We are a small special-machine builder, and a survey firm has ordered a remote-controlled robot that carries a levelling staff, so that nobody has to stand in the road to hold it.
Others will follow, each for a single customer, about five a year in all.

1. It carries the customer's 2 m two-section staff, 36 x 28 mm in section and up to 3 kg, and sets it on the point so that it rests there under its own weight only.
2. It holds the staff plumb within 0.5 degrees on ground that falls by up to 10% in any direction, in wind up to 10 m/s.
3. It turns the scale to face the level, wherever that stands, within 5 seconds.
4. It drives at 0.8 m/s or more, climbs a 10% slope on gravel, and passes over 50 mm stones with the staff on board.
5. The operator stands at the level, up to 50 m away, and must see from there the way ahead and the foot of the staff.
6. It marks the levelled point with paint from a 300 ml spray can, 58 mm across and 156 mm long.
7. It works outdoors for 8 hours on one charge, in rain, dust and light frost. Our chargers are for 24 V; plan on a mean draw of 55 W.
8. It stops and holds on the slope when a stop is pressed on the machine or in the operator's hand, or when the radio link is lost.
9. Without the staff it fits a load space of 1,400 x 800 x 950 mm, whichever way its wheels point. Two people lift it, so it weighs 55 kg at most.
10. The staff comes out and goes back in the field without tools.
11. We make no moulds or dies, and one fitter builds each machine with hand tools.

# The design

**1. What the slope, the wind and the staff ask**

- My mass budget is 40 kg. The machine may come out heavier, so I size loads at 46 kg (451 N).
- A 10% fall is 5.7 degrees.
- Wind at 10 m/s on the staff: 61 Pa x 2.09 m x 0.036 m x 1.5 = 7 N.
- A lean of 0.5 degrees changes a reading at 2 m by 2,000 x (1 - cos 0.5°) = 0.08 mm. Plumb is therefore easy on the reading; a staff that does not rest fully on the ground would be worse.

**2. Tilt the staff, not the robot**

Levelling the whole chassis on three jacks means lifting 46 kg and up to 67 mm of stroke (10% of 670 mm). Hanging the staff as a pendulum fails in wind: 7 N against 29 N of weight leans it by more than 10 degrees.

I run the staff through two gimbals, 139 and 763 mm above the road, and move the upper one on a crossed table. Travel is ±100 mm along the robot and ±80 mm across it, so the staff tilts atan(100/624) = 9.1 and atan(80/624) = 7.3 degrees. The gimbals meet metal stops at about 11 degrees.

The lower pivot is above the road, so plumbing a standing staff would drag its foot by 139 x 0.1 = 14 mm. The robot plumbs first and sets down afterwards.

**3. Force on the table**

Wind at mid-staff asks for 7 x 906/624 = 10 N at the upper gimbal. About 5 kg of moving table on the slope adds 5 N.

Each axis has a Tr10x2 screw and a 0.45 N m closed-loop stepper: 2π x 0.45/0.002 x 0.3 = 420 N at low speed. I rate it at 150 N and 30 mm/s. The screw locks itself, so no brake is needed. Each axis runs on a 15 mm profile rail inside a 60 x 40 mm channel. The far end of the cross slider rides on a second rail.

**4. Lift the staff, then let go of it**

A powered gripper would have to open without nudging the staff. Instead, two acetal rings on an electric cylinder rise, and the upper one meets a collar clamped at the scale's 535 mark. The first 76 mm of the 150 mm stroke is free, so with the rings down the staff stands alone. The remaining 74 mm lifts it.

A 3 kg staff and the carrier weigh about 35 N; the cylinder gives 200 N. The rings run on the staff itself, so there is no separate rail.

**5. Turn it and measure it at the head**

The staff measures 42.4 mm over its rounded corners, so it turns in the 43 mm round foot guide. At the head, two milled guides with a 36.5 x 28.5 mm window turn it and let it slide. Their outer edges are 175 mm apart: 0.5/175 is 10 minutes of arc, the most by which this play lets the staff differ from the head's inclinometer. The small play of the head's bearings comes on top.

Turning a standing 3 kg staff takes about 29 N x 0.7 x 0.02 m = 0.4 N m. The motor gives 0.8 x 48/12 = 3.2 N m, at 35/4 = 8.75 rpm. No lead goes to the rotor, so it turns without end and the staff takes the shorter way, half a turn at most. Limited to ±180 degrees, it would at times need nearly a full turn, which takes 8 s.

**6. Two driven wheels and a foot for the nose**

- **Drive.** Slope and gravel ask for 45 + 36 = 81 N, or 5.7 N m a wheel. A 5.2 N m gearmotor through a 25:11 chain gives 11.8 N m before losses, and 66 rpm on a 280 mm tyre is 0.97 m/s. Coupled straight to the axle, the same gearmotor would fall 0.5 N m short; the chain also lets it sit ahead of the wheel.
- **Axle.** It is 15 mm stainless, with a bearing on each side of the wheel. At 450 N a wheel the bending is 23 N m, or 89 MPa at the keyseat. Overhung by 100 mm it would be 174 MPa, close to yield.
- **Nose.** A swivelling pneumatic castor would let the nose give and sway during a reading. A jack 670 mm ahead of the axle lifts it 12 mm clear. Even with the mass centre as far forward as the staff, the jack carries 451 x 415/670 = 280 N of its 750 N.
- **Outrigger.** I allow 500 N at the castor for bumps. Swung 67 degrees aside from straight ahead, its trail puts 468 N of this on one side. A 45-degree brace turns this into 468 x 260/238 = 510 N on that front post, which bends to 67 MPa; 6063-T6 yields at 170 MPa.

**7. A frame that needs no fixture**

A welded frame needs a jig and straightening, for five a year. I use 20 x 20 slotted 6063-T6 profile with M5 screws and die-cast brackets. Where a screw crosses a bar, its head is sunk 6 mm and bears on the core, not on the slot's lips.

**8. Paint on the same spot as the staff**

The can cannot stand where the staff stands. It lies beside it, and the jet lands 125 mm to the right. To mark the point, the robot lifts the staff, draws the jack in, backs 9.5 mm and pivots 17.2 degrees.

**9. Power, leads and stopping**

- The battery is 24 V, 30 Ah: 720 Wh against 55 x 8 = 440 Wh. I order it with at least 80% of its capacity at -5 °C, and it is replaced once age has taken 20%: 720 x 0.8 x 0.8 = 461 Wh. A 20 Ah battery would be down to 307 Wh, or 5.6 hours. The 42 lithium-ion cells of 5 Ah take 132 x 154 x 70 mm of the 160 x 170 x 150 mm case, and 2.9 of its 4 kg. It charges at 29 V: whether the 24 V chargers in the brief suit seven lithium-ion cells is still to be asked; if not, it needs its own.
- A separate stop relay drops the contactor and the brakes' supply without the controller. The motors' brakes are applied by springs.
- Each slider and the head has one jacketed 8 mm cable with a keyed sealed plug. Those of the cross slider and the head run in loops that roll with the table.
- One camera looks ahead and one looks at the staff's foot.
- The operator carries a 7 inch daylight screen with a 5.7 GHz receiver, and the handset and stop transmitter that are sold with the robot's radio receiver and stop relay, each with a spare battery.

**10. Taking the staff out**

Two wing screws free the collar, and the staff draws out upward. The lift would then fall over, so a hand-set pin holds the lower gimbal upright. Its switch keeps the table dead until the pin is drawn back.

**Making**

- Frame bars: sawn; some counterbored and tapped; anodised.
- Flat and folded parts: laser-cut 5052-H32, 6061-T6 or 304 sheet, with small and tapped holes drilled in a jig.
- Gimbal parts, carriages, bearing plates: milled 6061-T6, seats reamed or bored.
- Axles, hubs, rotor, jack leg: turned.
- Motor covers, belt and chain cases, staff pulley, collar: PA12 powder printing, which needs no mould.
- Staff guides and rings: acetal, milled or turned.
- Bought: wheels, castor, gearmotors, cylinders, rails, screws, bearings, boxes, drivers.

**Assembly and service**

1. Bolt up both wheel pods on a flat table; fit tray, motors, wheel sets and chains.
2. Add nose, castor, battery, shelf and boxes.
3. Build the lift on the bench, hang it in the lower pivot blocks, then fit the spray unit.
4. Fit deck, jack and both sliders; square the sliders to each other.
5. Build the head on the bench, with a length of staff through both guides while they are tightened.
6. Lay the cables, pass the staff down and clamp its collar, close the lids, and plug in the battery last.

In service, motors slide 6 mm forward to take up chain wear. Motor covers come off sideways with all leads left in place.

**Check against the brief**

1. Staff carried and standing free: met by layout; setting it on the point and sliding friction to be tested.
2. Plumb: range met, 7.3 degrees at worst against 5.7. Accuracy and wind to be tested.
3. Facing the level: met, half a turn at most, in 4 s at the rated 45 degrees per second.
4. Speed met, 0.97 m/s against 0.8; slope met by torque, 11.8 N m against 5.7. Clearance met for stones that pass between the wheels, 68 mm under the raised staff once the nose has sunk on to the castor; a wheel climbing such a stone from rest is not shown: it asks for up to 225 N x 0.107 m = 24 N m, above the drive's 20 N m peak. The true wheel load and the other wheel's push must be worked in, or a stronger gearmotor chosen, before this is tested.
5. View at 50 m: to be tested, on the operator's screen in daylight.
6. Marking: possible only after the backing and pivoting move, so its accuracy depends on wheel slip and, on a slope, on the 14 mm by which the plumb staff's foot can stand off centre; to be tested.
7. Eight hours: met at the mean draw of 55 W with a new battery, 576 Wh at -5 °C against 440, as long as its maker holds to the capacity ordered for frost. With a battery that is due for replacement the 5% left is unproven, as age can deepen the loss in frost: the maker must state that capacity, or it is replaced sooner. Chargers: still to be asked, as section 9 says. Weather to be tested, once motors, cylinders, cameras and sensors are ordered with a protection class, which the parts list lacks: the slots beside the sliders' cover strips are open, so the floors drain, and rail and screw need cleaning and grease.
8. Stopping: provided for; to be tested. To hold on the slope, each brake must be ordered for at least 45 x 0.07 x 11/25 = 1.4 N m at the gearmotor's shaft.
9. Size: met, 1,261 mm with the castor swung forward, 692 wide, about 820 high, in 1,400 x 800 x 950. Mass: met on the estimate of 40 to 46 kg against 55; to be weighed.
10. Staff out without tools: met by layout; the wing screws run in lock nuts, so the finger torque is to be tested.
11. No moulds or dies: met. One fitter with hand tools: to be tested; bushes and bearings are press fits and need at least a vice.

One more trade-off: the head's guides fit only a 36 x 28 mm staff.

design.py (build123d, millimetres) builds the pieces and their assembly, and ends with product, the parts list, where each made piece names the folder of its shop programs. Its other words: bodies: what moves as one, the first standing still; joins: how the copies of a body hold; joints: a tree, each at 0 in the pose drawn; stops: copies that meet at the end of a range; loops: pins that close a linkage; couples: gears, screws, belts and cables; followers: pushed along until they touch; rolls: how it runs on the floor; cables: drawn only; order: each copy with the way it comes from, and how far; show: about six seconds of the product at work; along: threaded on before the wire is fixed; yearly: how many are made in a year; spec: the ratings, loads, sizes and flows of such a product; drives: what moves each axis; tools: tool points with their payload. Part 1 of 5:

FILE: design.py
"""Levelling-staff robot: a three-wheeled carrier that sets a survey staff down, plumbs it and turns it to the level."""

from collections import defaultdict, namedtuple
from contextlib import contextmanager
from math import acos, asin, atan2, copysign, cos, degrees, hypot, radians, sin, sqrt, tan

from build123d import *


EX, EY, EZ = Vector(1, 0, 0), Vector(0, 1, 0), Vector(0, 0, 1)
SIDES = (-1, 1)  # right, left
ON_BASE = (Align.CENTER, Align.CENTER, Align.MIN)

# ---------------------------------------------------------------- standards
PITCH = {3: 0.5, 4: 0.7, 5: 0.8, 6: 1.0, 10: 1.0}  # M10 is fine
CLEAR = {3: 3.4, 4: 4.5, 5: 5.5, 6: 6.6}
BELT_SET = 1  # a belt motor's holes are so much wider than its screws and pilot, to set the tension
CAP_HEAD = {3: (5.5, 2.5), 4: (7, 3), 5: (8.5, 4), 6: (10, 5)}  # ISO 4762: head, key
BUTTON_HEAD = {3: (5.7, 1.65, 2), 4: (7.6, 2.2, 2.5), 5: (9.5, 2.75, 3)}  # ISO 7380: head, height, key
FLANGE_HEAD = (11.8, 1)  # ISO 7380-2 M5: flange and its thickness
LOCK_NUT = {4: (7, 3.2, 5), 5: (8, 4.7, 6.2), 6: (10, 5.2, 7)}  # ISO 10511: across flats, hexagon, height

# ---------------------------------------------------------------- frame: 20-series profile, slot 6
BAR, HALF = 20, 10
SLOT_W, SLOT_LIP, SLOT_ROOM, SLOT_DEPTH, BAR_CORE = 6, 2, 12, 6, 4.2
END_THREAD = 13  # M5 in the core
TIE_SEAT = 9  # the counterbore that takes a screw's head down to the core
BRACKET_LEG, BRACKET_T, BRACKET_HOLE, CAP_T = 28, 4.5, 18, 3
BRACKET_TAB = (3, 5.8, 1.5)  # stands in the slot
X_REAR, X_MID, X_POD, X_NOSE = 32, 260, 375, 700
X_MOTOR_BARS = (218, 318)
Y_OUTER, Y_DECK, Y_INNER, Y_NOSE = 330, 235, 125, 58
Y_NOSE_RAIL = Y_NOSE + BAR
Z_FOOT, Z_LOW, Z_MID, Z_OUTRIGGER, Z_SHELF, Z_DECK = 100, 115, 260, 320, 365, 625
MOTOR_BAR_Y = (100, 342)
NOSE_STUB_L, NOSE_SCREWS_X = 110, (625, 685)
BRACE_RUN, BRACE_ANGLE = 228, 45
STRAP_T, STRAP_LEG, STRAP_HOLE = 3, 26, 18
SHEET_T, PLATE_T = 2.5, 6  # stainless sheet, aluminium plate
EDGE_BREAK = 0.3  # on the cut edges of the cover strips and the battery strap

# ---------------------------------------------------------------- drive wheels
WHEEL_D, WHEEL_W, WHEEL_Y, RIM_D = 280, 95, 230, 165
Z_AXLE = WHEEL_D / 2
AXLE_D, AXLE_Y, SLIP = 15, (112, 346), 0.02
KEY_W, KEY_L, KEY_SEAT, KEYWAY_TO = 5, 20, 3, 9.8  # DIN 6885 A 5 x 5
HUB_FACE_Y, HUB_FLANGE, HUB_BOSS, HUB_SPIGOT, HUB_PCD = 240, (66, 10), (34, 18), (30, 8), 50
PILLOW_PITCH, PILLOW_FOOT, PILLOW_HOLE = 63, 7, 7  # KP002
CHAIN_Y, CHAIN_PITCH, CHAIN_W, CHAIN_TEETH = 152, 9.525, 12, (25, 11)  # ANSI 35
SPROCKET_W, SPROCKET_HUB, PILLOW_COLLAR, AXLE_SPACER = 4.4, 19, 15, (15.2, 20)
KEYS_Y = (CHAIN_Y + 8, HUB_FACE_Y - 12)
X_MOTOR, Z_MOTOR, MOTOR_FACE_Y = sum(X_MOTOR_BARS) / 2, 203, 169  # a new chain of 76 links sags 5 at these centres
MOTOR_D, MOTOR_L, MOTOR_PILOT, MOTOR_PCD, MOTOR_SHAFT = 80, 104, 42, 66, 12
MOTOR_KEY_W, MOTOR_KEY_TOP = 4, 7.5  # DIN 6885 A 4 x 4
MOUNT_T, MOUNT_R, MOUNT_W, MOUNT_REACH, MOUNT_DROP, MOUNT_SLOTS = 3, 4, 118, 82, 122, (32, 68)
TAKE_UP = 6  # the motor and the chain case slide so far forward, for 1.6 % of chain wear
CHAIN_ROOM, CHAIN_BELLY, CHAIN_DRAIN = 8, 8, (10, 4)  # round the pitch line, and so much more at mid-span
CHAIN_CASE_W, CHAIN_CASE_WALL, CHAIN_CASE_BOSSES = 20, 2, ((-39, 39), (38, 27))  # bosses from the motor's axis
GUARD_T, GUARD_R, GUARD_W, GUARD_Y = 2.5, 3, 110, 245
GUARD_DROP, GUARD_KNEE, GUARD_SLOPE, GUARD_ANGLE, GUARD_CHEEK, GUARD_HOLES = 128, 14, 58, 30, 30, 70
BATTERY, BATTERY_X, BATTERY_SOCKET, BATTERY_FUSE = (160, 170, 150), 150, (50, 35), (50, -35)
BATTERY_PAD = (3, 2)  # free and squeezed
TRAY_T, TRAY_LIP, TRAY_WINDOW, TRAY_SCREWS = 3, 20, (120, 144), 110
BATTERY_STRAP_T, BATTERY_STRAP_R, BATTERY_STRAP_W, BATTERY_STRAP_HOLES = 1.5, 2, 30, 202

# ---------------------------------------------------------------- castor and jack
CASTOR_X, CASTOR_TRAIL, CASTOR_D, CASTOR_W, CASTOR_Z = 938, 55, 256, 84, 140
CASTOR_HOLES, CASTOR_PLATE_T = (78, 60), 4
JACK_X, JACK_STROKE, JACK_OUT, JACK_TURN = 670, 100, 85, 35
LEG_D, LEG_SOCKET, PAD_D, PAD_H = 25, 22, 32, 14
LEG_BORE, LEG_DRAIN = (17, 150), 4  # the bore drains at its floor, clear of both bushes when the jack is in or down
LEG_GUIDE_T, LEG_GUIDE_W, LEG_BUSH_D, LEG_GUIDES_Z, LEG_GUIDE_SCREWS = 12, 76, 28, (130, 220), (-28, 0, 28)
JACK_PLATE_Z, JACK_SCREWS_Z = (127, 280, 304), (145, 205, 262)
HANGER_SCREWS = 30
ROD_D, EYE_PIN, CYLINDER_DEAD = 20, 6, 105  # electric cylinders: pin to pin, less the stroke
CYLINDER_TUBE, GEARBOX_D, GEARBOX_AT, GEARBOX_H, CYLINDER_MOTOR_Y = (32, 36), 40, 12, 28, 42
CLEVIS, CLEVIS_PIN, CLEVIS_BASE, CLEVIS_SCREWS = (24, 40, 30), 20, 8, 30

# ---------------------------------------------------------------- table sliders: u toward the drive end, v across, w up
STAFF_X, STAFF_AHEAD = 415, 119
TABLE_X, TABLE_Y = 70, -10
X_SLIDER_Y, X_SLIDER_END, Y_SLIDER_END = -167, 648, -200
CHANNEL_W, CHANNEL_H, CHANNEL_T = 60, 40, 5
Slider = namedtuple("Slider", "name length middle rail_holes drains")
X_SLIDER = Slider("X", 608, STAFF_X - STAFF_AHEAD - X_SLIDER_END, 8, 7)
Y_SLIDER = Slider("Y", 455, Y_SLIDER_END, 7, 4)
DRAIN_D, DRAIN_V, DRAIN_END, DRAIN_PITCH = 8, 20, 12, 96  # in pairs under the two slots, from the idle end
RAIL_W, RAIL_H, RAIL_PITCH, BLOCK, BLOCK_TOP, BLOCK_HOLES = 15, 10, 40, (60, 32), 16, 25  # MGN15H
BUFFER_D, BUFFER_H = 20, 4
POST_D, POST_SPIGOT, POST_FLANGE, POST_SEAT = 12, (5.8, 4), (16, 1), 2  # the buffer's steel core stands in the rail's 6 mm counterbore
SCREW_W, SCREW_D, SCREW_LEAD, NUT_D, NUT_HOLES = 30, 10, 2, 14, 22  # Tr10x2
CARRIAGE_W, CARRIAGE_ROOF, EAR_TOP, EAR_GAP, EAR_HOLES = 48, 41, 51, 32, 40
STEPPER_V, STEPPER_W, STEPPER_HOLES, STEPPER_PILOT, STEPPER_L, STEPPER_SOCKET = -54, 20, 31, 22, 70, (16, 8, 6)  # NEMA 17
HEAD_V, HEAD_W, DRIVE_PLATE_T, IDLE_PLATE_T, IDLE_PLATE_W = (-78, 33), (-3, 43), 12, 10, 62
BELT_CASE_L, LID_T, CASE_SCREWS_V, BELT_U = 48, 2, (-72, 17), 23
MOTOR_COVER_L, COVER_WALL, COVER_END_L, COVER_SEAM = 122, 1.6, 14, 0.6
COVER_BACK, COVER_END_WALL, COVER_LIP, COVER_PLAY, COVER_DRAIN = 2, 2.5, (4, 1.2), 0.3, 4
COVER_SCREWS_U, BASE_SCREWS_U, COVER_SCREWS_APART, COVER_PILLAR, COVER_SEAT = -76, -99, 24, 9, 2.6  # above and below the leads
COVER_PORT_U, PORT_W, PORT_D = -82, 14, 10  # the home switch's lead
STRIP_W, STRIP_T, STRIP_SCREWS = 30, 1.5, 22
SMALL_BEARING, BEARING_FLANGE, SEAT_PRESS = (6, 17, 6), (19, 1.2), 0.015  # F606, on journals inside the screw's 7.5 core
FEET_X, FOOT_HOLES = (95, 565), 50
SENSOR_V = -21  # against the wall

# ---------------------------------------------------------------- gimbals, staff turn, staff lift
RING_AF, RING_CORNER, RING_BORE, RING_H = 108, 48, 84, 12  # the hub meets the bore at 11 degrees
STOP_TAB = (46, 19)  # its tip from the gimbal's centre, and its width: the ring lands on it at 11 degrees
GIMBAL_HUB_D, GIMBAL_HUB_AF, GIMBAL_HUB_Z, GIMBAL_PCD, GIMBAL_LIP = 80, 78, (-8, 20), 72, 60
BIG_BEARING, ROTOR_PRESS = (50, 65, 7), 0.024  # 6810; the aluminium rotor stays tight in it in frost
PIVOT_D, PIVOT_BUSH_D, PIVOT_SHORT, PIVOT_THREAD = 6, 8, 16, 9.5  # ISO 7379
PIVOT_BLOCK, PIVOT_H, PIVOT_HOLES = (10, 42, 15), 8, 28
PARK_Z, PARK_BLOCK_H, PARK_THREAD, PARK_NOSE, PARK_PIN, PARK_STROKE = 15, 32, 10, 20, 5, 8  # index plunger M10x1, above the lower pivot
PARK_NECK, PARK_SWITCH, PARK_SWITCH_AT = (9, 22), (18, 8, 12), 14  # its switch is clipped on its neck
YOKE_HALF, YOKE_WINDOW, HEAD_PLATE_T, HEAD_PLATE = (72, 78), (57, 63), 4, (45, 102)
TURN_CENTRES, TURN_TEETH, TURN_PITCH, TURN_MOTOR, TURN_PCD, TURN_PILOT = 80, (48, 12), 5, (36, 76), 28, 16  # T5-320 belt
ROTOR_BORE, ROTOR_NECK, ROTOR_FLANGE, ROTOR_PCD, ROTOR_Z = 46, 53, 66, 57, (4, 25, 29)
PULLEY_H, TILT_SENSOR_Y, TURN_SENSOR_Y = 10, 81, 47
BELT_COVER_T, COVER_SPACER, COVER_SPACERS = 1.5, 18, (74, 128)
SLEEVE_Z, SLEEVE_ROOM, SLEEVE_WALL, SLEEVE_BOSS, MAGNET_R = (-113, 48), 1.2, 1.6, 10, 31  # the printed sleeve stays clear of the staff
LAND_H, LAND_BEVEL = 8, 4  # a milled guide caps each end of the sleeve
LAND_PLAY, LAND_LEAD_IN, LAND_RECESS, LAND_SCREWS, INSERT = 0.5, 1, (46.2, 2), 38, (4, 6)  # 0.1 of the play is left by a thick staff in frost
COUPLER_Y, COUPLER_L, HEAD_CLIPS_Y = 26, 34, (40, -42)  # along the back of the yoke
COUPLER_LEADS = {"Turn": (5, (3, 0)), "Tilt": (4, (-2.4, -2.6)), "Home": (3, (-2.2, 2.9))}  # each one's hole in the coupler's rubber insert
STAFF, STAFF_R, STAFF_WALL, UPPER_STAFF = (28, 36), 4, 1.2, (24, 32)
FOOT_L, SOLE_H, SOLE_CHAMFER, BAND_AT, BAND_H, SCALE_L, STAFF_TOP, STAFF_CAP_H = 100, 3, 2, 1090, 20, 2000, 2090, 60
FOOT_SEAM = 16
GUIDE_D, GUIDE_BORE, GUIDE_H, GUIDE_PCD, GUIDE_SPACER = 64, 43, 12, 54, 36
GUIDE_LAND_TOP, GUIDE_LEAD_IN = 4, 1.5
GUIDE_NECK = 57  # the foot guide clears the tips of the pivot screws
LIFT_STROKE, LIFT_X = 150, 75
SADDLE_W, SADDLE_T, SADDLE_HEAD, SADDLE_RELIEF, SADDLE_SCREWS, SADDLE_CAP_SCREWS = 52, 12, 18, (30, 5.5), 30, 41
ARM_T, ARM_W, ARM_BORE, ARMS_Z, ARM_SCREWS = 10, 40, 47, (186, 262), 24
COLLAR, COLLAR_SLIT_X, COLLAR_GAP, COLLAR_SCREWS, COLLAR_POCKET, COLLAR_PLAY = (60, 76, 17), 11, 2, 56, 6, 0.3
COLLAR_AT = 535  # its underside is set to this mark of the scale

# ---------------------------------------------------------------- spray unit: x along the can, from its valve
CAN_AT, CAN_SLOPE, CAN_D, CAN_L, CAN_OFF, CAN_CLAMP_X = (440, 160), 9, 58, 156, 35, 108
NOZZLE_L, TRIGGER, VALVE_LIFT = 18, 5, 2
SOLENOID, SOLENOID_X, SOLENOID_HOLES = (64, 30, 38), -64, 36
SPRAY_PLATE_X, SPRAY_SCREWS_X = (340, 570), (400, 490)
NECK_X, NECK_W, NECK_HOLE, NECK_SCREWS = 9.2, 46, 33, (-16, 24)  # a can that is pushed home seats its shoulder in the hole

# ---------------------------------------------------------------- boxes
BOX, BOX_X, BOX_WALL, BOX_FLOOR, BOX_LID, BOX_COLUMN = (270, 170, 180), 76, 2.5, 2, 22, 18
BOX_RIM, RIB, RIB_PITCH, RIBS, LATCH, LATCH_BARB, LATCHES_X = 9, (2, 4, 5), 15, (12, 8), (18, 1.6), 0.6, 204
GLAND_X, GLANDS_Z, GLAND_THREAD, GLAND_BORE, GLAND_TAIL, GLAND_H = 12, (73, 118), 32, 24, 11, 22
LEAD_CLIP, BUNDLE_CLIP, CLIP_WALL, CLIP_FOOT, CLIP_REACH = 6, 11, 1.5, 2.5, 14
TABLE_CABLE, SWITCH_LEAD = 8, 3  # each round plug takes one jacketed cable
TIES_Y, TIE_BAND, TIE_HEAD = (-190, -65, 65), (4.8, 1.2), (6, 5, 7.5)  # round the shelf's cross bar
CONTROL_CHASSIS, POWER_CHASSIS, CHASSIS_T, CHASSIS_CORNER = (250, 126), (250, 144), 5, 10
CHASSIS_WINDOW, SMALL_WINDOW = (94, 62), (32, 30)
ROUND_PLUG, BATTERY_PLUG, PLUG_THREAD, SOCKET_FLANGE, SOCKET_TAIL = (16, 0.75, 19, 36), (22, 1, 28, 32), 8, (20, 2), 10  # thread, pitch, body, length
BOARD, BOARD_X, BOARD_T, BOARD_HOLES, STANDOFF_H = (130, 90), 35, 1.6, (120, 80), 14
PLUGS = {"Supply": (-45, 38), "Video": (-27, 38), "Radio": (-13, 38), "Bus": (13, 38), "Tilt": (29, 38), "Home": (45, 38),
         "Lift": (-42, -38), "Jack": (-17, -38), "Turn": (18, -38), "Spray": (45, -38)}  # on the board
PANEL_Y, PANEL_Z, SWITCH_TAIL, ANTENNA_Y, ANTENNA_L, ANTENNA_TAIL = 48, 112, 42, (-58, 58), 145, 9
Module = namedtuple("Module", "at size")  # boxed electronics on two screw lugs
CONTROL_MODULES = {"Radio receiver": Module((-92, -30), (40, 36, 16)), "Video transmitter": Module((-92, 30), (40, 40, 20))}
POWER_MODULES = {"Wheel driver": Module((30, -32), (100, 76, 32)), "X stepper driver": Module((30, 26), (100, 24, 66)),
                 "Y stepper driver": Module((30, 58), (100, 24, 66)), "Stop relay": Module((-88, -50), (42, 28, 60)),
                 "Contactor": Module((-88, -8), (42, 42, 46)), "Fuse box": Module((-88, 42), (48, 44, 26))}
LUG_L, LUG_T = 11, 3.5

# ---------------------------------------------------------------- sizes that follow from these
CHAIN_CENTRES, CHAIN_SLOPE = hypot(X_MOTOR, Z_MOTOR - Z_AXLE), degrees(atan2(Z_MOTOR - Z_AXLE, X_MOTOR))
X_OUTRIGGER_BARS = [CASTOR_X + s * CASTOR_HOLES[0] / 2 for s in SIDES]
HEAD_SIZE = (HEAD_V[1] - HEAD_V[0], HEAD_W[1] - HEAD_W[0])
HEAD_MIDDLE = (sum(HEAD_V) / 2, sum(HEAD_W) / 2)
X_SLIDER_Z = Z_DECK + HALF + PLATE_T
Y_SLIDER_Z = X_SLIDER_Z + EAR_TOP + PLATE_T
YOKE_Z = Y_SLIDER_Z + EAR_TOP
SUPPORT_H = Y_SLIDER_Z - (Z_DECK + HALF + BLOCK_TOP)
LOWER_PIVOT_Z = Z_LOW + HALF + PLATE_T + PIVOT_H
LOWER_PIVOT_Y = RING_AF / 2 + 1 + PIVOT_BLOCK[0] / 2
UPPER_PIVOT_X = RING_AF / 2 + PIVOT_SHORT - 1 - PIVOT_BLOCK[0] / 2
JACK_TOP = Z_DECK - HALF - PLATE_T - CLEVIS_PIN
JACK_PIN = JACK_TOP - CYLINDER_DEAD - JACK_STROKE - JACK_OUT
LEG_L = JACK_PIN + LEG_SOCKET - ROD_D / 2 - PAD_H
LEG_GUIDE_REACH = X_NOSE + HALF - JACK_X
LIFT_BOTTOM = GIMBAL_HUB_Z[1] + PLATE_T + CLEVIS_PIN
LIFT_TOP = LIFT_BOTTOM + CYLINDER_DEAD + LIFT_STROKE
WEB_X = LIFT_X - CLEVIS_PIN - PLATE_T
SADDLE_X, SADDLE_Z = LIFT_X - CYLINDER_TUBE[0] / 2 - SADDLE_T, LIFT_BOTTOM + GEARBOX_AT + GEARBOX_H / 2
GUIDE_TOP = ARMS_Z[1] + ARM_T + GUIDE_SPACER + GUIDE_H


def rail_stations(slider):
    return [(k - (slider.rail_holes - 1) / 2) * RAIL_PITCH for k in range(slider.rail_holes)]


def travel(slider):
    """Half the stroke between the buffers."""
    return rail_stations(slider)[-1] - BUFFER_D / 2 - BLOCK[0] / 2


def sensor_station(slider):
    return slider.middle + travel(slider) + 10


def clip_eye(d):
    """From a P-clip's screw to the middle of what it holds."""
    return Vector(max(CLIP_REACH, d / 2 + CLIP_WALL + 7), 0, d / 2 + CLIP_WALL)


def chain_radius(teeth):
    return CHAIN_PITCH / 2 / sin(radians(180 / teeth))


def pulley_radius(teeth):
    return round(teeth * TURN_PITCH / radians(360) - 0.42, 1)


# ---------------------------------------------------------------- holes
Drilling = namedtuple("Drilling", "at along d depth kind")  # kind: through, blind, tapped, tapped through, reamed


def holes(points, along, d, depth, kind="through"):
    return [Drilling(Vector(p), along, d, depth, kind) for p in points]


def grid(dx, dy, z=0, x=0, y=0):
    return [(x + i * dx / 2, y + j * dy / 2, z) for i in (SIDES if dx else (0,)) for j in (SIDES if dy else (0,))]


def circle_of(count, d, z=0, start=0, y=0):
    return [(d / 2 * cos(radians(start + k * 360 / count)), y + d / 2 * sin(radians(start + k * 360 / count)), z) for k in range(count)]


def sink(table):
    """Cuts the holes into the part that is being built; a blind thread has its core hole three pitches deeper."""
    for hole in table:
        with Locations(Plane(origin=hole.at, z_dir=hole.along)):
            Cylinder(hole.d / 2, hole.depth, align=ON_BASE, mode=Mode.SUBTRACT)
            if hole.kind == "tapped":
                Cylinder((hole.d - PITCH[hole.d]) / 2, hole.depth + 3 * PITCH[hole.d], align=ON_BASE, mode=Mode.SUBTRACT)


def threads(table):
    return [{"male": False, "d": h.d, "pitch": PITCH[h.d], "from": list(h.at), "to": list(h.at + h.along * h.depth)} for h in table if "tapped" in h.kind]


def outline(points, plane=Plane.XY, radius=0):
    with BuildSketch(plane) as sketch:
        with BuildLine():
            Polyline(*points, close=True)
        make_face()
        if radius:
            fillet(sketch.vertices(), radius)
    return sketch.sketch


def turned(points):
    """The half section (r, z) of a round piece."""
    return outline(points, Plane.XZ)


def folded(points, thickness, radius, plane):
    """The section of a folded sheet whose middle runs through the points."""
    with BuildSketch(plane) as sketch:
        with BuildLine() as line:
            FilletPolyline(*points, radius=radius + thickness / 2)
        ribbon = line.wire().offset_2d(thickness / 2, side=Side.BOTH)
        add(Face(ribbon))
        for end, before in ((points[0], points[1]), (points[-1], points[-2])):
            with Locations(Location(end, degrees(atan2(end[1] - before[1], end[0] - before[0])))):
                Rectangle(thickness, 2 * thickness, align=(Align.MIN, Align.CENTER), mode=Mode.SUBTRACT)
    return sketch.sketch


def loop(r1, r2, centres, belly=0):
    """The face inside a belt that runs round the origin and round a point on +x; a belly bows both runs outward."""
    lean = acos((r1 - r2) / centres)
    out = Vector(cos(lean), sin(lean))
    a, b = out * r1, out * r2 + EX * centres
    middle = (a + b) / 2 + out * belly
    with BuildSketch() as sketch:
        with BuildLine():
            for s in SIDES:
                run = [(p.X, s * p.Y) for p in (a, middle, b)]
                if belly:
                    ThreePointArc(*run)
                else:
                    Line(run[0], run[2])
            ThreePointArc(b, (centres + r2, 0), (b.X, -b.Y))
            ThreePointArc((a.X, -a.Y), (-r1, 0), a)
        make_face()
    return sketch.sketch


# ================================================================ frame bars, along z from their first end
def bar_outline():
    mouth, room, lip, floor = SLOT_W / 2, SLOT_ROOM / 2, HALF - SLOT_LIP, HALF - SLOT_DEPTH
    side = [(HALF - 1, HALF), (mouth, HALF), (mouth, lip), (room, lip), (room, lip - 1), (mouth, floor)]
    side += [(-x, y) for x, y in reversed(side)]
    points = []
    for _ in range(4):
        points += side
        side = [(-y, x) for x, y in side]
    return points


Bar = namedtuple("Bar", "length across ends", defaults=((), ()))  # screws that go in from +x, tapped ends
BARS = {
    "Rear post": Bar(Z_SHELF - HALF - Z_FOOT),
    "Pod rail": Bar(X_POD - X_REAR, across=[X_POD - X_REAR - HALF]),
    "Pod post": Bar(Z_MID - Z_LOW - BAR),
    "Pod cross bar": Bar(Y_OUTER - Y_INNER - BAR, ends=(0, 1)),
    "Motor bar": Bar(MOTOR_BAR_Y[1] - MOTOR_BAR_Y[0], across=[Y_INNER - MOTOR_BAR_Y[0]]),
    "Belly bar": Bar(2 * Y_OUTER + BAR, across=[Y_OUTER + HALF + s * Y_INNER for s in SIDES]),
    "Shelf bar": Bar(2 * Y_OUTER + BAR, across=[Y_OUTER + HALF + s * Y_DECK for s in SIDES]),
    "Shelf rail": Bar(X_MID - X_REAR, across=[X_MID - X_REAR - HALF], ends=(0,)),
    "Shelf cross bar": Bar(2 * Y_DECK - BAR, across=[Y_DECK - HALF + s * Y_INNER for s in SIDES], ends=(0, 1)),
    "Shelf prop": Bar(Z_SHELF - Z_MID - BAR, ends=(1,)),
    "Deck post": Bar(Z_DECK - Z_SHELF - BAR),
    "Deck rail": Bar(X_NOSE - X_REAR + BAR, across=[HALF, X_NOSE - X_REAR + HALF]),
    "Deck cross bar": Bar(2 * Y_DECK - BAR, across=[Y_DECK - HALF + X_SLIDER_Y], ends=(0, 1)),
    "Table bearer": Bar(X_NOSE - X_REAR - BAR, ends=(0, 1)),
    "Front post": Bar(Z_DECK - Z_LOW - BAR),
    "Nose rail": Bar(X_NOSE - X_MID + BAR, across=[HALF]),
    "Nose stub": Bar(NOSE_STUB_L, across=[x - X_NOSE - HALF + NOSE_STUB_L for x in NOSE_SCREWS_X]),
    "Outrigger rail": Bar(X_OUTRIGGER_BARS[1] - X_NOSE, across=[x - X_NOSE - HALF for x in X_OUTRIGGER_BARS]),
    "Castor bar": Bar(2 * Y_NOSE - BAR, across=[Y_NOSE - HALF + s * CASTOR_HOLES[1] / 2 for s in SIDES], ends=(0, 1)),
}
BRACE_L = round(BRACE_RUN / cos(radians(BRACE_ANGLE)), 1)


def bar_seats(name):
    """Each head is sunk through the slot's lips and bears on the core."""
    mouths = [(HALF, 0, z) for z in BARS[name].across]
    return holes(mouths, -EX, TIE_SEAT, SLOT_DEPTH, "blind") + holes(mouths, -EX, CLEAR[5], BAR)


def bar_ends(name):
    return [Drilling(EZ * BARS[name].length * end, EZ * (1 - 2 * end), 5, END_THREAD, "tapped") for end in BARS[name].ends]


def make_bar(name):
    with BuildPart() as bar:
        extrude(outline(bar_outline()), BARS[name].length, dir=EZ)
        Cylinder(BAR_CORE / 2, BARS[name].length, align=ON_BASE, mode=Mode.SUBTRACT)
        sink(bar_seats(name) + bar_ends(name))
    return bar.part


def make_rear_post():
    return make_bar("Rear post")


def make_pod_rail():
    return make_bar("Pod rail")


def make_pod_post():
    return make_bar("Pod post")


def make_pod_cross_bar():
    return make_bar("Pod cross bar")


def make_motor_bar():
    return make_bar("Motor bar")


def make_belly_bar():
    return make_bar("Belly bar")


def make_shelf_bar():
    return make_bar("Shelf bar")


def make_shelf_rail():
    return make_bar("Shelf rail")


def make_shelf_cross_bar():
    return make_bar("Shelf cross bar")


def make_shelf_prop():
    return make_bar("Shelf prop")


def make_deck_post():
    return make_bar("Deck post")


def make_deck_rail():
    return make_bar("Deck rail")


def make_deck_cross_bar():
    return make_bar("Deck cross bar")


def make_table_bearer():
    return make_bar("Table bearer")


def make_front_post():
    return make_bar("Front post")


def make_nose_rail():
    return make_bar("Nose rail")


def make_nose_stub():
    return make_bar("Nose stub")


def make_outrigger_rail():
    return make_bar("Outrigger rail")


def make_castor_bar():
    return make_bar("Castor bar")


def make_brace():
    with BuildPart() as brace:
        with BuildSketch(Plane.XY.offset(-BAR)):
            add(outline(bar_outline()))
            Circle(BAR_CORE / 2, mode=Mode.SUBTRACT)
        extrude(amount=BRACE_L + 2 * BAR)
        slant = tan(radians(BRACE_ANGLE))
        split(bisect_by=Plane(origin=(0, 0, 0), z_dir=(slant, 0, 1)))
        split(bisect_by=Plane(origin=(0, 0, BRACE_L), z_dir=(slant, 0, -1)))
    return brace.part


# ================================================================ folded and flat sheet
def make_brace_strap():
    """Lies in the obtuse corner at each end of a brace; the origin is that corner."""
    up = Vector(-cos(radians(BRACE_ANGLE)), sin(radians(BRACE_ANGLE)))
    out = Vector(up.Y, -up.X)
    knee = (STRAP_T / 2 * tan(radians(BRACE_ANGLE / 2)), STRAP_T / 2)
    tip = up * STRAP_LEG + out * STRAP_T / 2
    with BuildPart() as strap:
        extrude(folded([(STRAP_LEG, STRAP_T / 2), knee, (tip.X, tip.Y)], STRAP_T, MOUNT_R, Plane.XZ), HALF - 1, both=True)
        sink(holes([(STRAP_HOLE, 0, 0)], EZ, CLEAR[5], STRAP_T))
        sink(holes([(up.X * STRAP_HOLE, 0, up.Y * STRAP_HOLE)], Vector(out.X, 0, out.Y), CLEAR[5], STRAP_T))
    return strap.part


MOUNT_AXIS = Z_MOTOR - Z_MID - HALF
MOUNT_HOLES = [(x, MOUNT_AXIS + z) for x, z, _ in circle_of(4, MOTOR_PCD, start=45)]
MOUNT_SLOT_AT = [(x - X_MOTOR, y) for x in X_MOTOR_BARS for y in MOUNT_SLOTS]
MOUNT_CASE_HOLES = [Vector(u, k * v).rotate(Axis.Z, CHAIN_SLOPE) for u, v in CHAIN_CASE_BOSSES for k in SIDES]


def make_motor_bracket():
    """Hangs under the motor bars; y points outward from the motor's face."""
    with BuildPart() as bracket:
        path = [(MOUNT_REACH, -MOUNT_T / 2), (-MOUNT_T / 2, -MOUNT_T / 2), (-MOUNT_T / 2, -MOUNT_DROP)]
        extrude(folded(path, MOUNT_T, MOUNT_R, Plane.YZ), MOUNT_W / 2, both=True)
        with BuildSketch():
            with Locations([(x + copysign(TAKE_UP, x), y) for x, y in MOUNT_SLOT_AT]):  # open to the edges
                SlotCenterToCenter(4 * TAKE_UP, CLEAR[5])
        extrude(amount=-MOUNT_T, mode=Mode.SUBTRACT)
        sink(holes([(0, 0, MOUNT_AXIS)], -EY, MOTOR_PILOT + 0.4, MOUNT_T) + holes([(x, 0, z) for x, z in MOUNT_HOLES], -EY, CLEAR[5], MOUNT_T))
        sink(holes([(s * p.X, 0, MOUNT_AXIS + p.Y) for p in MOUNT_CASE_HOLES for s in SIDES], -EY, CLEAR[4], MOUNT_T))  # serves left and right
    return bracket.part


GUARD_CHEEK_OUTLINE = [(8, 0), (GUARD_SLOPE, 0), (GUARD_SLOPE, GUARD_CHEEK), (GUARD_SLOPE - 8, GUARD_CHEEK), (8, 8)]  # along the slope, and off it


def make_mudguard():
    """Screwed to the back of the rear motor bar; the origin is on that bar's slot."""
    up = Vector(-sin(radians(GUARD_ANGLE)), 0, cos(radians(GUARD_ANGLE)))
    knee = Vector(-GUARD_T / 2, 0, GUARD_KNEE)
    tip = knee + up * GUARD_SLOPE
    back = Vector(-up.Z, 0, up.X)
    bend = GUARD_R + GUARD_T / 2
    with BuildPart() as guard:
        extrude(folded([(knee.X, -GUARD_DROP), (knee.X, knee.Z), (tip.X, tip.Z)], GUARD_T, GUARD_R, Plane.XZ), GUARD_W / 2, both=True)
        across = Plane(origin=knee, x_dir=EY, z_dir=up)
        edge, depth = GUARD_W / 2 + bend, across.y_dir.dot(back) * GUARD_CHEEK
        cheeks = extrude(folded([(-edge, depth), (-edge, 0), (edge, 0), (edge, depth)], GUARD_T, GUARD_R, across), GUARD_SLOPE, dir=up, mode=Mode.PRIVATE)
        side = outline([(GUARD_CHEEK_OUTLINE[0][0], -GUARD_T), (GUARD_SLOPE, -GUARD_T), *GUARD_CHEEK_OUTLINE[2:]], Plane(origin=knee, x_dir=up, z_dir=up.cross(back)))
        add(cheeks & extrude(side, GUARD_W, both=True, mode=Mode.PRIVATE))
        sink(holes(grid(0, GUARD_HOLES), -EX, CLEAR[5], GUARD_T))
    return guard.part


TRAY_HOLES = grid(TRAY_SCREWS, 2 * Y_INNER)
TRAY_LIP_X = BATTERY[0] / 2 + 1 + TRAY_T / 2
TRAY_FLAT = 2 * (TRAY_LIP_X - TRAY_T / 2 - MOUNT_R) - 4


def make_battery_tray():
    with BuildPart() as tray:
        path = [(-TRAY_LIP_X, TRAY_LIP), (-TRAY_LIP_X, TRAY_T / 2), (TRAY_LIP_X, TRAY_T / 2), (TRAY_LIP_X, TRAY_LIP)]
        extrude(folded(path, TRAY_T, MOUNT_R, Plane.XZ), Y_INNER + HALF, both=True)
        with Locations(grid(TRAY_FLAT + BAR, BATTERY[1] + 60)):
            Box(BAR, 60, TRAY_LIP, align=ON_BASE, mode=Mode.SUBTRACT)
        with BuildSketch():
            RectangleRounded(*TRAY_WINDOW, 12)
        extrude(amount=TRAY_T, mode=Mode.SUBTRACT)
        sink(holes(TRAY_HOLES, EZ, CLEAR[5], TRAY_T) + holes(grid(0, BATTERY_STRAP_HOLES), EZ, CLEAR[4], TRAY_T))
    return tray.part


BATTERY_STRAP_Y = BATTERY[1] / 2 + 1 + BATTERY_STRAP_T / 2


def make_battery_strap():
    low, high, foot = BATTERY_STRAP_T / 2, BATTERY[2] + BATTERY_PAD[1] + BATTERY_STRAP_T / 2, BATTERY_STRAP_HOLES / 2 + 10
    path = [(-foot, low), (-BATTERY_STRAP_Y, low), (-BATTERY_STRAP_Y, high), (BATTERY_STRAP_Y, high), (BATTERY_STRAP_Y, low), (foot, low)]
    with BuildPart() as strap:
        extrude(folded(path, BATTERY_STRAP_T, BATTERY_STRAP_R, Plane.YZ), BATTERY_STRAP_W / 2, both=True)
        sink(holes(grid(0, BATTERY_STRAP_HOLES), EZ, CLEAR[4], BATTERY_STRAP_T))
    return strap.part


def make_jack_plate():
    """Across the front posts: x is the robot's y, and y its height."""
    low, shoulder, top = JACK_PLATE_Z
    wide, narrow = Y_NOSE + HALF, Y_NOSE - HALF - 2
    half = [(wide, low), (wide, shoulder), (narrow, shoulder), (narrow, top)]
    with BuildPart() as plate:
        extrude(outline(half + [(-x, y) for x, y in reversed(half)], radius=3), SHEET_T, dir=EZ)
        sink(holes([(s * Y_NOSE, z) for s in SIDES for z in JACK_SCREWS_Z], EZ, CLEAR[5], SHEET_T))
        sink(holes([(y, z + LEG_GUIDE_T / 2) for y in LEG_GUIDE_SCREWS for z in LEG_GUIDES_Z], EZ, CLEAR[4], SHEET_T))
    return plate.part


HANGER_CLEVIS = [(s * CLEVIS_SCREWS / 2 * cos(radians(JACK_TURN)), s * CLEVIS_SCREWS / 2 * sin(radians(JACK_TURN)), 0) for s in SIDES]
HANGER_HOLES = holes(HANGER_CLEVIS, EZ, CLEAR[4], PLATE_T) + holes(grid(0, 2 * HANGER_SCREWS, x=X_NOSE - JACK_X), EZ, CLEAR[5], PLATE_T)


def make_jack_hanger():
    reach = X_NOSE - JACK_X
    with BuildPart() as hanger:
        extrude(outline([(-24, -24), (reach - HALF, -42), (reach + HALF, -42), (reach + HALF, 42), (reach - HALF, 42), (-24, 24)], radius=5), PLATE_T, dir=EZ)
        sink(HANGER_HOLES)
    return hanger.part


def make_slider_foot():
    with BuildPart() as foot:
        with BuildSketch():
            RectangleRounded(FOOT_HOLES + BAR, CHANNEL_W - BAR, 3)
        extrude(amount=PLATE_T)
        sink(holes(grid(FOOT_HOLES, 0), EZ, CLEAR[5], PLATE_T))
    return foot.part


CROSS_PLATE_HOLES = holes(grid(EAR_HOLES, EAR_HOLES), EZ, CLEAR[4], PLATE_T) + holes([(0, 0, 0)], EZ, DRAIN_D + 2, PLATE_T)


def make_cross_plate():
    with BuildPart() as plate:
        with BuildSketch():
            RectangleRounded(CHANNEL_W, CHANNEL_W, 3)
        extrude(amount=PLATE_T)
        sink(CROSS_PLATE_HOLES)
    return plate.part


CASE_SCREWS = [(v, STEPPER_W, 0) for v in CASE_SCREWS_V]


def make_belt_lid():
    with BuildPart() as lid:
        with BuildSketch():
            with Locations(HEAD_MIDDLE):
                RectangleRounded(*HEAD_SIZE, 2)
        extrude(amount=LID_T)
        sink(holes(CASE_SCREWS, EZ, CLEAR[4], LID_T))
    return lid.part


def strip_screws(slider):
    return [(u, s * STRIP_SCREWS / 2, 0) for u in (DRIVE_PLATE_T / 2, -slider.length - IDLE_PLATE_T / 2) for s in SIDES]


def make_cover_strip(slider):
    with BuildPart() as strip:
        with BuildSketch():
            with Locations((DRIVE_PLATE_T, 0)):
                RectangleRounded(slider.length + DRIVE_PLATE_T + IDLE_PLATE_T, STRIP_W, 1, align=(Align.MAX, Align.CENTER))
        extrude(amount=STRIP_T)
        sink(holes(strip_screws(slider), EZ, CLEAR[3], STRIP_T))
    return strip.part


def make_x_cover_strip():
    return make_cover_strip(X_SLIDER)


def make_y_cover_strip():
    return make_cover_strip(Y_SLIDER)


HEAD_CLIP_SCREWS = [(clip_eye(d).X - STAFF_AHEAD, y, PLATE_T) for d, y in zip((ROUND_PLUG[2], TABLE_CABLE), HEAD_CLIPS_Y)]
YOKE_HOLES = (holes(grid(2 * UPPER_PIVOT_X, PIVOT_HOLES, PLATE_T) + HEAD_CLIP_SCREWS, -EZ, 5, PLATE_T, "tapped through")
              + holes(grid(EAR_HOLES, EAR_HOLES, x=-STAFF_AHEAD), EZ, CLEAR[4], PLATE_T))


def make_yoke_plate():
    """Reaches forward from the Y carriage round the gimbal and the turn motor; the origin is under the gimbal's centre."""
    (front, left), (wx, wy) = YOKE_HALF, YOKE_WINDOW
    back, root, lobe, end = -STAFF_AHEAD - CARRIAGE_W / 2 - 3, CHANNEL_W / 2 + 4, TURN_MOTOR[0] / 2 + 10, -TURN_CENTRES - TURN_MOTOR[0] / 2 - 10
    with BuildPart() as yoke:
        extrude(outline([(back, -root), (-front, -left), (-lobe - 8, end - 13), (lobe + 8, end - 13), (front, -left), (front, left), (-front, left), (back, root)], radius=8), PLATE_T, dir=EZ)
        with BuildSketch():
            add(outline([(-wx, -wy), (-lobe, end), (lobe, end), (wx, -wy), (wx, wy), (-wx, wy)], radius=8))
            with Locations(grid(2 * wx, 0)):
                RectangleRounded(2 * (wx - STOP_TAB[0]), STOP_TAB[1], 2, mode=Mode.SUBTRACT)
        extrude(amount=PLATE_T, mode=Mode.SUBTRACT)
        sink(YOKE_HOLES)
    return yoke.part


SHELF_SCREWS = grid(0, PIVOT_HOLES, x=LOWER_PIVOT_Y - Y_NOSE_RAIL)
GIMBAL_SHELF_HOLES = holes(grid(0, PIVOT_HOLES, PLATE_T), -EZ, 5, PLATE_T, "tapped through") + holes(SHELF_SCREWS, EZ, CLEAR[5], PLATE_T)


def make_gimbal_shelf():
    """Carries a lower pivot from its nose rail up to the ring, which lies toward +x; the origin is under the pivot block."""
    back, front, tip = LOWER_PIVOT_Y - Y_NOSE_RAIL - HALF + 1, PIVOT_BLOCK[0] / 2, LOWER_PIVOT_Y - STOP_TAB[0]
    half = [(back, PIVOT_BLOCK[1] / 2), (front, PIVOT_BLOCK[1] / 2), (front, STOP_TAB[1] / 2), (tip, STOP_TAB[1] / 2)]
    with BuildPart() as shelf:
        extrude(outline([(x, -y) for x, y in half] + half[::-1], radius=2), PLATE_T, dir=EZ)
        sink(GIMBAL_SHELF_HOLES)
    return shelf.part


GIMBAL_SCREWS = circle_of(4, GIMBAL_PCD, start=45)
TURN_SCREWS = circle_of(4, TURN_PCD, start=45, y=-TURN_CENTRES)
TILT_SCREWS = grid(40, 0, y=TILT_SENSOR_Y)
HEAD_PLATE_HOLES = (holes([(0, TURN_SENSOR_Y, HEAD_PLATE_T), *grid(*COVER_SPACERS, HEAD_PLATE_T)], -EZ, 3, HEAD_PLATE_T, "tapped through")
                    + holes(GIMBAL_SCREWS + TILT_SCREWS, EZ, CLEAR[3], HEAD_PLATE_T) + holes(TURN_SCREWS, EZ, 3 + BELT_SET, HEAD_PLATE_T))


def make_head_plate():
    with BuildPart() as plate:
        with BuildSketch():
            RectangleRounded(2 * HEAD_PLATE[0], 2 * HEAD_PLATE[1], 14)
            Circle(GIMBAL_LIP / 2, mode=Mode.SUBTRACT)
            with Locations((0, -TURN_CENTRES)):
                Circle((TURN_PILOT + BELT_SET) / 2, mode=Mode.SUBTRACT)
        extrude(amount=HEAD_PLATE_T)
        sink(HEAD_PLATE_HOLES)
    return plate.part


def make_belt_cover():
    with BuildPart() as cover:
        with BuildSketch():
            RectangleRounded(2 * HEAD_PLATE[0], 2 * HEAD_PLATE[1], 14)
            Circle(ARM_BORE / 2, mode=Mode.SUBTRACT)
        extrude(amount=BELT_COVER_T)
        sink(holes(grid(*COVER_SPACERS), EZ, CLEAR[3], BELT_COVER_T))
    return cover.part


LIFT_BASE_SCREWS = grid(0, CLEVIS_SCREWS, x=LIFT_X) + grid(0, SADDLE_SCREWS, x=SADDLE_X + SADDLE_T / 2)
LIFT_BASE_HOLES = holes(GIMBAL_SCREWS, EZ, CLEAR[3], PLATE_T) + holes(LIFT_BASE_SCREWS, EZ, CLEAR[4], PLATE_T)


def make_lift_base():
    wide, narrow, tip = GIMBAL_HUB_D / 2, CLEVIS[1] / 2 + 4, LIFT_X + CLEVIS[0] / 2 + 3
    with BuildPart() as base:
        extrude(outline([(-wide, -wide), (wide, -wide), (tip, -narrow), (tip, narrow), (wide, wide), (-wide, wide)], radius=10), PLATE_T, dir=EZ)
        sink(LIFT_BASE_HOLES + holes([(0, 0, 0)], EZ, ARM_BORE, PLATE_T))
    return base.part


SADDLE_CAP_HOLES = holes(grid(SADDLE_CAP_SCREWS, 0), EZ, CLEAR[4], PLATE_T)


def make_saddle_cap():
    with BuildPart() as cap:
        with BuildSketch():
            RectangleRounded(SADDLE_W, SADDLE_HEAD - 4, 3)
        extrude(amount=PLATE_T)
        sink(SADDLE_CAP_HOLES)
    return cap.part


WEB_ARM_SCREWS = [(s * ARM_SCREWS / 2, z + ARM_T / 2, 0) for z in ARMS_Z for s in SIDES]
WEB_HOLES = holes(WEB_ARM_SCREWS + grid(CLEVIS_SCREWS, 0, y=LIFT_TOP), EZ, CLEAR[4], PLATE_T)


def make_lift_web():
    """Joins the lift arms to the cylinder's clevis: y runs up the staff from the lower gimbal."""
    with BuildPart() as web:
        wide = ARM_W / 2 + 2
        extrude(outline([(-wide, ARMS_Z[0] - 3), (wide, ARMS_Z[0] - 3), (wide, LIFT_TOP + 13), (-wide, LIFT_TOP + 13)], radius=3), PLATE_T, dir=EZ)
        sink(WEB_HOLES)
    return web.part


def on_can(along, across=0):
    """A point of the spray unit as (x, z) of the robot."""
    slope = radians(CAN_SLOPE)
    return CAN_AT[0] + along * cos(slope) + across * sin(slope), CAN_AT[1] - along * sin(slope) + across * cos(slope)


def make_spray_plate():
    """On the right nose rail: x is the robot's x, and y its height."""
    (rear, front), low = SPRAY_PLATE_X, Z_LOW - HALF
    with BuildPart() as plate:
        extrude(outline([(rear, low), (front, low), (front, on_can(CAN_CLAMP_X, 10)[1]), on_can(NECK_X, NECK_W / 2), (rear, on_can(SOLENOID_X, 16)[1])], radius=5), SHEET_T, dir=EZ)
        sink(holes([(x, Z_LOW) for x in SPRAY_SCREWS_X] + [on_can(CAN_CLAMP_X)], EZ, CLEAR[5], SHEET_T))
        for s in SIDES:
            sink(holes([on_can(SOLENOID_X + s * SOLENOID_HOLES / 2), on_can(NECK_SCREWS[0], s * NECK_SCREWS[1] / 2)], EZ, CLEAR[4], SHEET_T))
    return plate.part


NECK_LEG, NECK_REACH = NECK_SCREWS[0] - 8, CAN_OFF + NECK_W / 2


def make_neck_bracket():
    """Holds the can by its valve cup; z points away from the spray plate."""
    with BuildPart() as bracket:
        path = [(NECK_LEG, SHEET_T / 2), (NECK_X - SHEET_T / 2, SHEET_T / 2), (NECK_X - SHEET_T / 2, NECK_REACH)]
        extrude(folded(path, SHEET_T, SHEET_T, Plane.XZ), NECK_W / 2, both=True)
        sink(holes(grid(0, NECK_SCREWS[1], x=NECK_SCREWS[0]), EZ, CLEAR[4], SHEET_T) + holes([(NECK_X, 0, CAN_OFF)], -EX, NECK_HOLE, SHEET_T))
    return bracket.part


BOX_SCREWS = grid(0, 110, x=X_REAR - BOX_X) + [(104, 0, 0)]
BOARD_FIXINGS = grid(*BOARD_HOLES) + grid(0, BOARD_HOLES[1])
BOARD_SCREWS = [(x + BOARD_X, y, z) for x, y, z in BOARD_FIXINGS]


def lug_screws(module):
    return grid(module.size[0] + LUG_L, 0, 0, *module.at)


def chassis_taps(modules):
    return holes([(x, y, CHASSIS_T) for module in modules.values() for x, y, _ in lug_screws(module)], -EZ, 4, CHASSIS_T, "tapped through")


STANDOFF_HOLES = holes([(x, y, CHASSIS_T) for x, y, _ in BOARD_SCREWS], -EZ, 4.2, CHASSIS_T)


def chassis(size, table, windows, small_windows):
    with BuildPart() as plate:
        with BuildSketch() as blank:
            Rectangle(*size)
            chamfer(blank.vertices(), CHASSIS_CORNER)
            with Locations(windows):
                RectangleRounded(*CHASSIS_WINDOW, 8, mode=Mode.SUBTRACT)
            with Locations(small_windows):
                RectangleRounded(*SMALL_WINDOW, 5, mode=Mode.SUBTRACT)
        extrude(amount=CHASSIS_T)
        sink(table + holes(BOX_SCREWS, EZ, CLEAR[5], CHASSIS_T))
    return plate.part


def make_control_chassis():
    return chassis(CONTROL_CHASSIS, chassis_taps(CONTROL_MODULES) + STANDOFF_HOLES, [(BOARD_X, 0)], [module.at for module in CONTROL_MODULES.values()])


def make_power_chassis():
    windows = grid(0, CHASSIS_WINDOW[1] + 6, x=POWER_MODULES["Wheel driver"].at[0])
    return chassis(POWER_CHASSIS, chassis_taps(POWER_MODULES), windows, [POWER_MODULES[name].at for name in ("Contactor", "Fuse box")])


def make_controller_board():
    with BuildPart() as board:
        Box(*BOARD, BOARD_T, align=ON_BASE)
        sink(holes(BOARD_FIXINGS, EZ, 3.2, BOARD_T))
    return board.part


# ================================================================ slider channels, along u
END_SCREWS = [(s * (CHANNEL_W - CHANNEL_T) / 2, w) for s in SIDES for w in (CHANNEL_H / 4, 3 * CHANNEL_H / 4)]

def channel_holes(slider):
    floor = [(slider.middle + u, 0, CHANNEL_T) for u in rail_stations(slider)] + [(sensor_station(slider), SENSOR_V, CHANNEL_T)]
    table = holes([(u, v, 0) for u, v, _ in floor], EZ, 3, CHANNEL_T, "tapped through")
    table += holes([(0, v, w) for v, w in END_SCREWS], -EX, 3, 9, "tapped") + holes([(-slider.length, v, w) for v, w in END_SCREWS], EX, 3, 9, "tapped")
    table += holes([(u, -CHANNEL_W / 2, STEPPER_W + s * COVER_SCREWS_APART / 2) for u in (COVER_SCREWS_U, BASE_SCREWS_U) for s in SIDES], EY, 3, CHANNEL_T, "tapped through")
    table += holes([(COVER_PORT_U, -CHANNEL_W / 2, PORT_W)], EY, PORT_D, CHANNEL_T)
    table += holes([p for k in range(slider.drains) for p in grid(0, 2 * DRAIN_V, x=DRAIN_END + k * DRAIN_PITCH - slider.length)], EZ, DRAIN_D, CHANNEL_T)
    if slider is X_SLIDER:
        return table + holes([p for x in FEET_X for p in grid(FOOT_HOLES, 0, x=x - X_SLIDER_END)], EZ, CLEAR[5], CHANNEL_T)
    crossing = Y_SLIDER_END - X_SLIDER_Y
    table += holes(grid(EAR_HOLES, EAR_HOLES, x=crossing), EZ, CLEAR[4], CHANNEL_T) + holes([(crossing, 0, 0)], EZ, DRAIN_D, CHANNEL_T)
    return table + holes(grid(BLOCK_HOLES, BLOCK_HOLES, x=Y_SLIDER_END - Y_DECK), EZ, CLEAR[3], CHANNEL_T)


def make_channel(slider):
    with BuildPart() as channel:
        with BuildSketch(Plane.YZ):
            Rectangle(CHANNEL_W, CHANNEL_H, align=(Align.CENTER, Align.MIN))
            with Locations((0, CHANNEL_T)):
                Rectangle(CHANNEL_W - 2 * CHANNEL_T, CHANNEL_H, align=(Align.CENTER, Align.MIN), mode=Mode.SUBTRACT)
        extrude(amount=-slider.length)
        sink(channel_holes(slider))
    return channel.part


def make_x_channel():
    return make_channel(X_SLIDER)


def make_y_channel():
    return make_channel(Y_SLIDER)


# ================================================================ milled pieces
LEAD_IN = 0.3


def lead_in(at, d, along=-EZ, size=LEAD_IN):
    """Chamfers the mouth of a seat."""
    with Locations(Plane(origin=at, z_dir=along)):
        Cone(d / 2 + size, d / 2, size, align=ON_BASE, mode=Mode.SUBTRACT)


STEPPER_SCREWS = grid(STEPPER_HOLES, STEPPER_HOLES, 0, STEPPER_V, STEPPER_W)
SEAT_D, IDLE_POCKET = SMALL_BEARING[1] - SEAT_PRESS, 7
DRIVE_PLATE_HOLES = (holes([(x, y, DRIVE_PLATE_T) for x, y in END_SCREWS], -EZ, CLEAR[3], DRIVE_PLATE_T)
                     + holes([(x, y, DRIVE_PLATE_T) for x, y, _ in STEPPER_SCREWS], -EZ, 3 + BELT_SET, DRIVE_PLATE_T)
                     + holes([(x, y, DRIVE_PLATE_T) for x, y, _ in CASE_SCREWS], -EZ, 4, DRIVE_PLATE_T, "tapped through"))
DRIVE_PLATE_EDGE = holes(grid(STRIP_SCREWS, 0, DRIVE_PLATE_T / 2, y=HEAD_W[1]), -EY, 3, 6, "tapped")


def make_drive_plate():
    """Carries the lead screw's two fixed bearings and the stepper: x is v, y is w."""
    with BuildPart() as plate:
        with BuildSketch():
            with Locations(HEAD_MIDDLE):
                RectangleRounded(*HEAD_SIZE, 2)
            with Locations((STEPPER_V, STEPPER_W)):
                Circle((STEPPER_PILOT + BELT_SET) / 2, mode=Mode.SUBTRACT)
            with Locations((0, SCREW_W)):
                Circle(SEAT_D / 2, mode=Mode.SUBTRACT)
        extrude(amount=DRIVE_PLATE_T)
        for z, along in ((0, EZ), (DRIVE_PLATE_T, -EZ)):
            lead_in((0, SCREW_W, z), SEAT_D, along)
        sink(DRIVE_PLATE_HOLES + DRIVE_PLATE_EDGE)
    return plate.part


IDLE_PLATE_HOLES = holes([(v, w, IDLE_PLATE_T) for v, w in END_SCREWS], -EZ, CLEAR[3], IDLE_PLATE_T)
IDLE_PLATE_EDGE = holes(grid(STRIP_SCREWS, 0, IDLE_PLATE_T / 2, y=HEAD_W[1]), -EY, 3, 6, "tapped")


def make_idle_plate():
    with BuildPart() as plate:
        with BuildSketch():
            RectangleRounded(IDLE_PLATE_W, HEAD_W[1], 2, align=(Align.CENTER, Align.MIN))
        extrude(amount=IDLE_PLATE_T)
        mouth = [(0, SCREW_W, IDLE_PLATE_T)]
        sink(holes(mouth, -EZ, SEAT_D, IDLE_POCKET, "blind"))
        lead_in(mouth[0], SEAT_D)
        sink(IDLE_PLATE_HOLES + IDLE_PLATE_EDGE)
    return plate.part


CARRIAGE_Z = CHANNEL_T + BLOCK_TOP
CARRIAGE_SEAT = CARRIAGE_ROOF - 3.5
CARRIAGE_HOLES = (holes(grid(EAR_HOLES, EAR_HOLES, EAR_TOP), -EZ, 4, 11, "tapped")
                  + holes(grid(BLOCK_HOLES, BLOCK_HOLES, CARRIAGE_ROOF), -EZ, CLEAR[3], CARRIAGE_ROOF - CARRIAGE_Z)
                  + holes(grid(BLOCK_HOLES, BLOCK_HOLES, CARRIAGE_ROOF), -EZ, 6, CARRIAGE_ROOF - CARRIAGE_SEAT, "blind"))
CARRIAGE_END = holes([(BLOCK[0] / 2, 0, SCREW_W)], -EX, NUT_D + 0.25, BLOCK[0]) + holes(grid(0, NUT_HOLES, SCREW_W, x=BLOCK[0] / 2), -EX, 3, 8, "tapped")


def make_carriage():
    """Its two ears rise past the cover strip."""
    with BuildPart() as carriage:
        with BuildSketch(Plane.XY.offset(CARRIAGE_Z)):
            RectangleRounded(BLOCK[0], CARRIAGE_W, 2)
        extrude(amount=EAR_TOP - CARRIAGE_Z)
        with Locations((0, 0, CARRIAGE_ROOF)):
            Box(BLOCK[0], EAR_GAP, EAR_TOP, align=ON_BASE, mode=Mode.SUBTRACT)
        sink(CARRIAGE_HOLES + CARRIAGE_END)
    return carriage.part


RING_SIDES = [hole for s in SIDES for hole in (Drilling(EY * s * RING_AF / 2, -EY * s, PIVOT_BUSH_D, (RING_AF - RING_BORE) / 2 + 1, "reamed"),
                                               Drilling(EX * s * RING_AF / 2, -EX * s, 5, (RING_AF - RING_BORE) / 2 + 1, "tapped through"))]


def make_gimbal_ring():
    with BuildPart() as ring:
        with BuildSketch():
            RectangleRounded(RING_AF, RING_AF, RING_CORNER)
            Circle(RING_BORE / 2, mode=Mode.SUBTRACT)
        extrude(amount=RING_H / 2, both=True)
        sink(RING_SIDES)
    return ring.part


GIMBAL_HUB_TOP = holes([(x, y, GIMBAL_HUB_Z[1]) for x, y, _ in GIMBAL_SCREWS], -EZ, 3, 9, "tapped")
GIMBAL_HUB_SIDES = ([Drilling(EY * s * GIMBAL_HUB_AF / 2, -EY * s, 5, (GIMBAL_HUB_AF - GIMBAL_LIP) / 2 + 1, "tapped through") for s in SIDES]
                    + holes([(GIMBAL_HUB_D / 2, 0, PARK_Z)], -EX, PARK_PIN + 0.1, 4.5, "blind"))  # the lower hub's takes the index pin


def make_gimbal_hub():
    low, top = GIMBAL_HUB_Z
    with BuildPart() as hub:
        with BuildSketch(Plane.XY.offset(low)):
            Circle(GIMBAL_HUB_D / 2)
            Rectangle(GIMBAL_HUB_D + 2, GIMBAL_HUB_AF, mode=Mode.INTERSECT)
            Circle(GIMBAL_LIP / 2, mode=Mode.SUBTRACT)
        extrude(amount=top - low)
        sink(holes([(0, 0, top)], -EZ, BIG_BEARING[1], 2 * BIG_BEARING[2], "blind") + GIMBAL_HUB_TOP + GIMBAL_HUB_SIDES)
        lead_in((0, 0, top), BIG_BEARING[1])
    return hub.part


PIVOT_BLOCK_TOP, PARK_BLOCK_TOP = (holes(grid(0, PIVOT_HOLES, high), -EZ, CLEAR[5], high) for high in (PIVOT_BLOCK[2], PARK_BLOCK_H))
PIVOT_BLOCK_SIDE = holes([(PIVOT_BLOCK[0] / 2, 0, PIVOT_H)], -EX, PIVOT_BUSH_D, PIVOT_BLOCK[0], "reamed")
PARK_BLOCK_SIDE = PIVOT_BLOCK_SIDE + holes([(-PIVOT_BLOCK[0] / 2, 0, PIVOT_H + PARK_Z)], EX, PARK_THREAD, PIVOT_BLOCK[0], "tapped through")


def bearing_block(high, table):
    with BuildPart() as block:
        with BuildSketch():
            RectangleRounded(*PIVOT_BLOCK[:2], 2)
        extrude(amount=high)
        sink(table)
    return block.part


def make_pivot_block():
    return bearing_block(PIVOT_BLOCK[2], PIVOT_BLOCK_TOP + PIVOT_BLOCK_SIDE)


def make_parking_block():
    """The left pivot block of the lower gimbal, made taller for the index plunger."""
    return bearing_block(PARK_BLOCK_H, PARK_BLOCK_TOP + PARK_BLOCK_SIDE)


SADDLE_FOOT, SADDLE_CLAMP = GIMBAL_HUB_Z[1] + PLATE_T - SADDLE_Z, (SADDLE_RELIEF[0] + SADDLE_HEAD) / 2
SADDLE_WINDOW, SADDLE_WINDOW_AT = 26, (0, -12, 0)
SADDLE_TOP = holes(grid(SADDLE_CAP_SCREWS, 0, SADDLE_T, y=SADDLE_CLAMP), -EZ, 4, SADDLE_T, "tapped through")
SADDLE_END = holes(grid(SADDLE_SCREWS, 0, SADDLE_T / 2, y=SADDLE_FOOT), EY, 4, 11, "tapped")
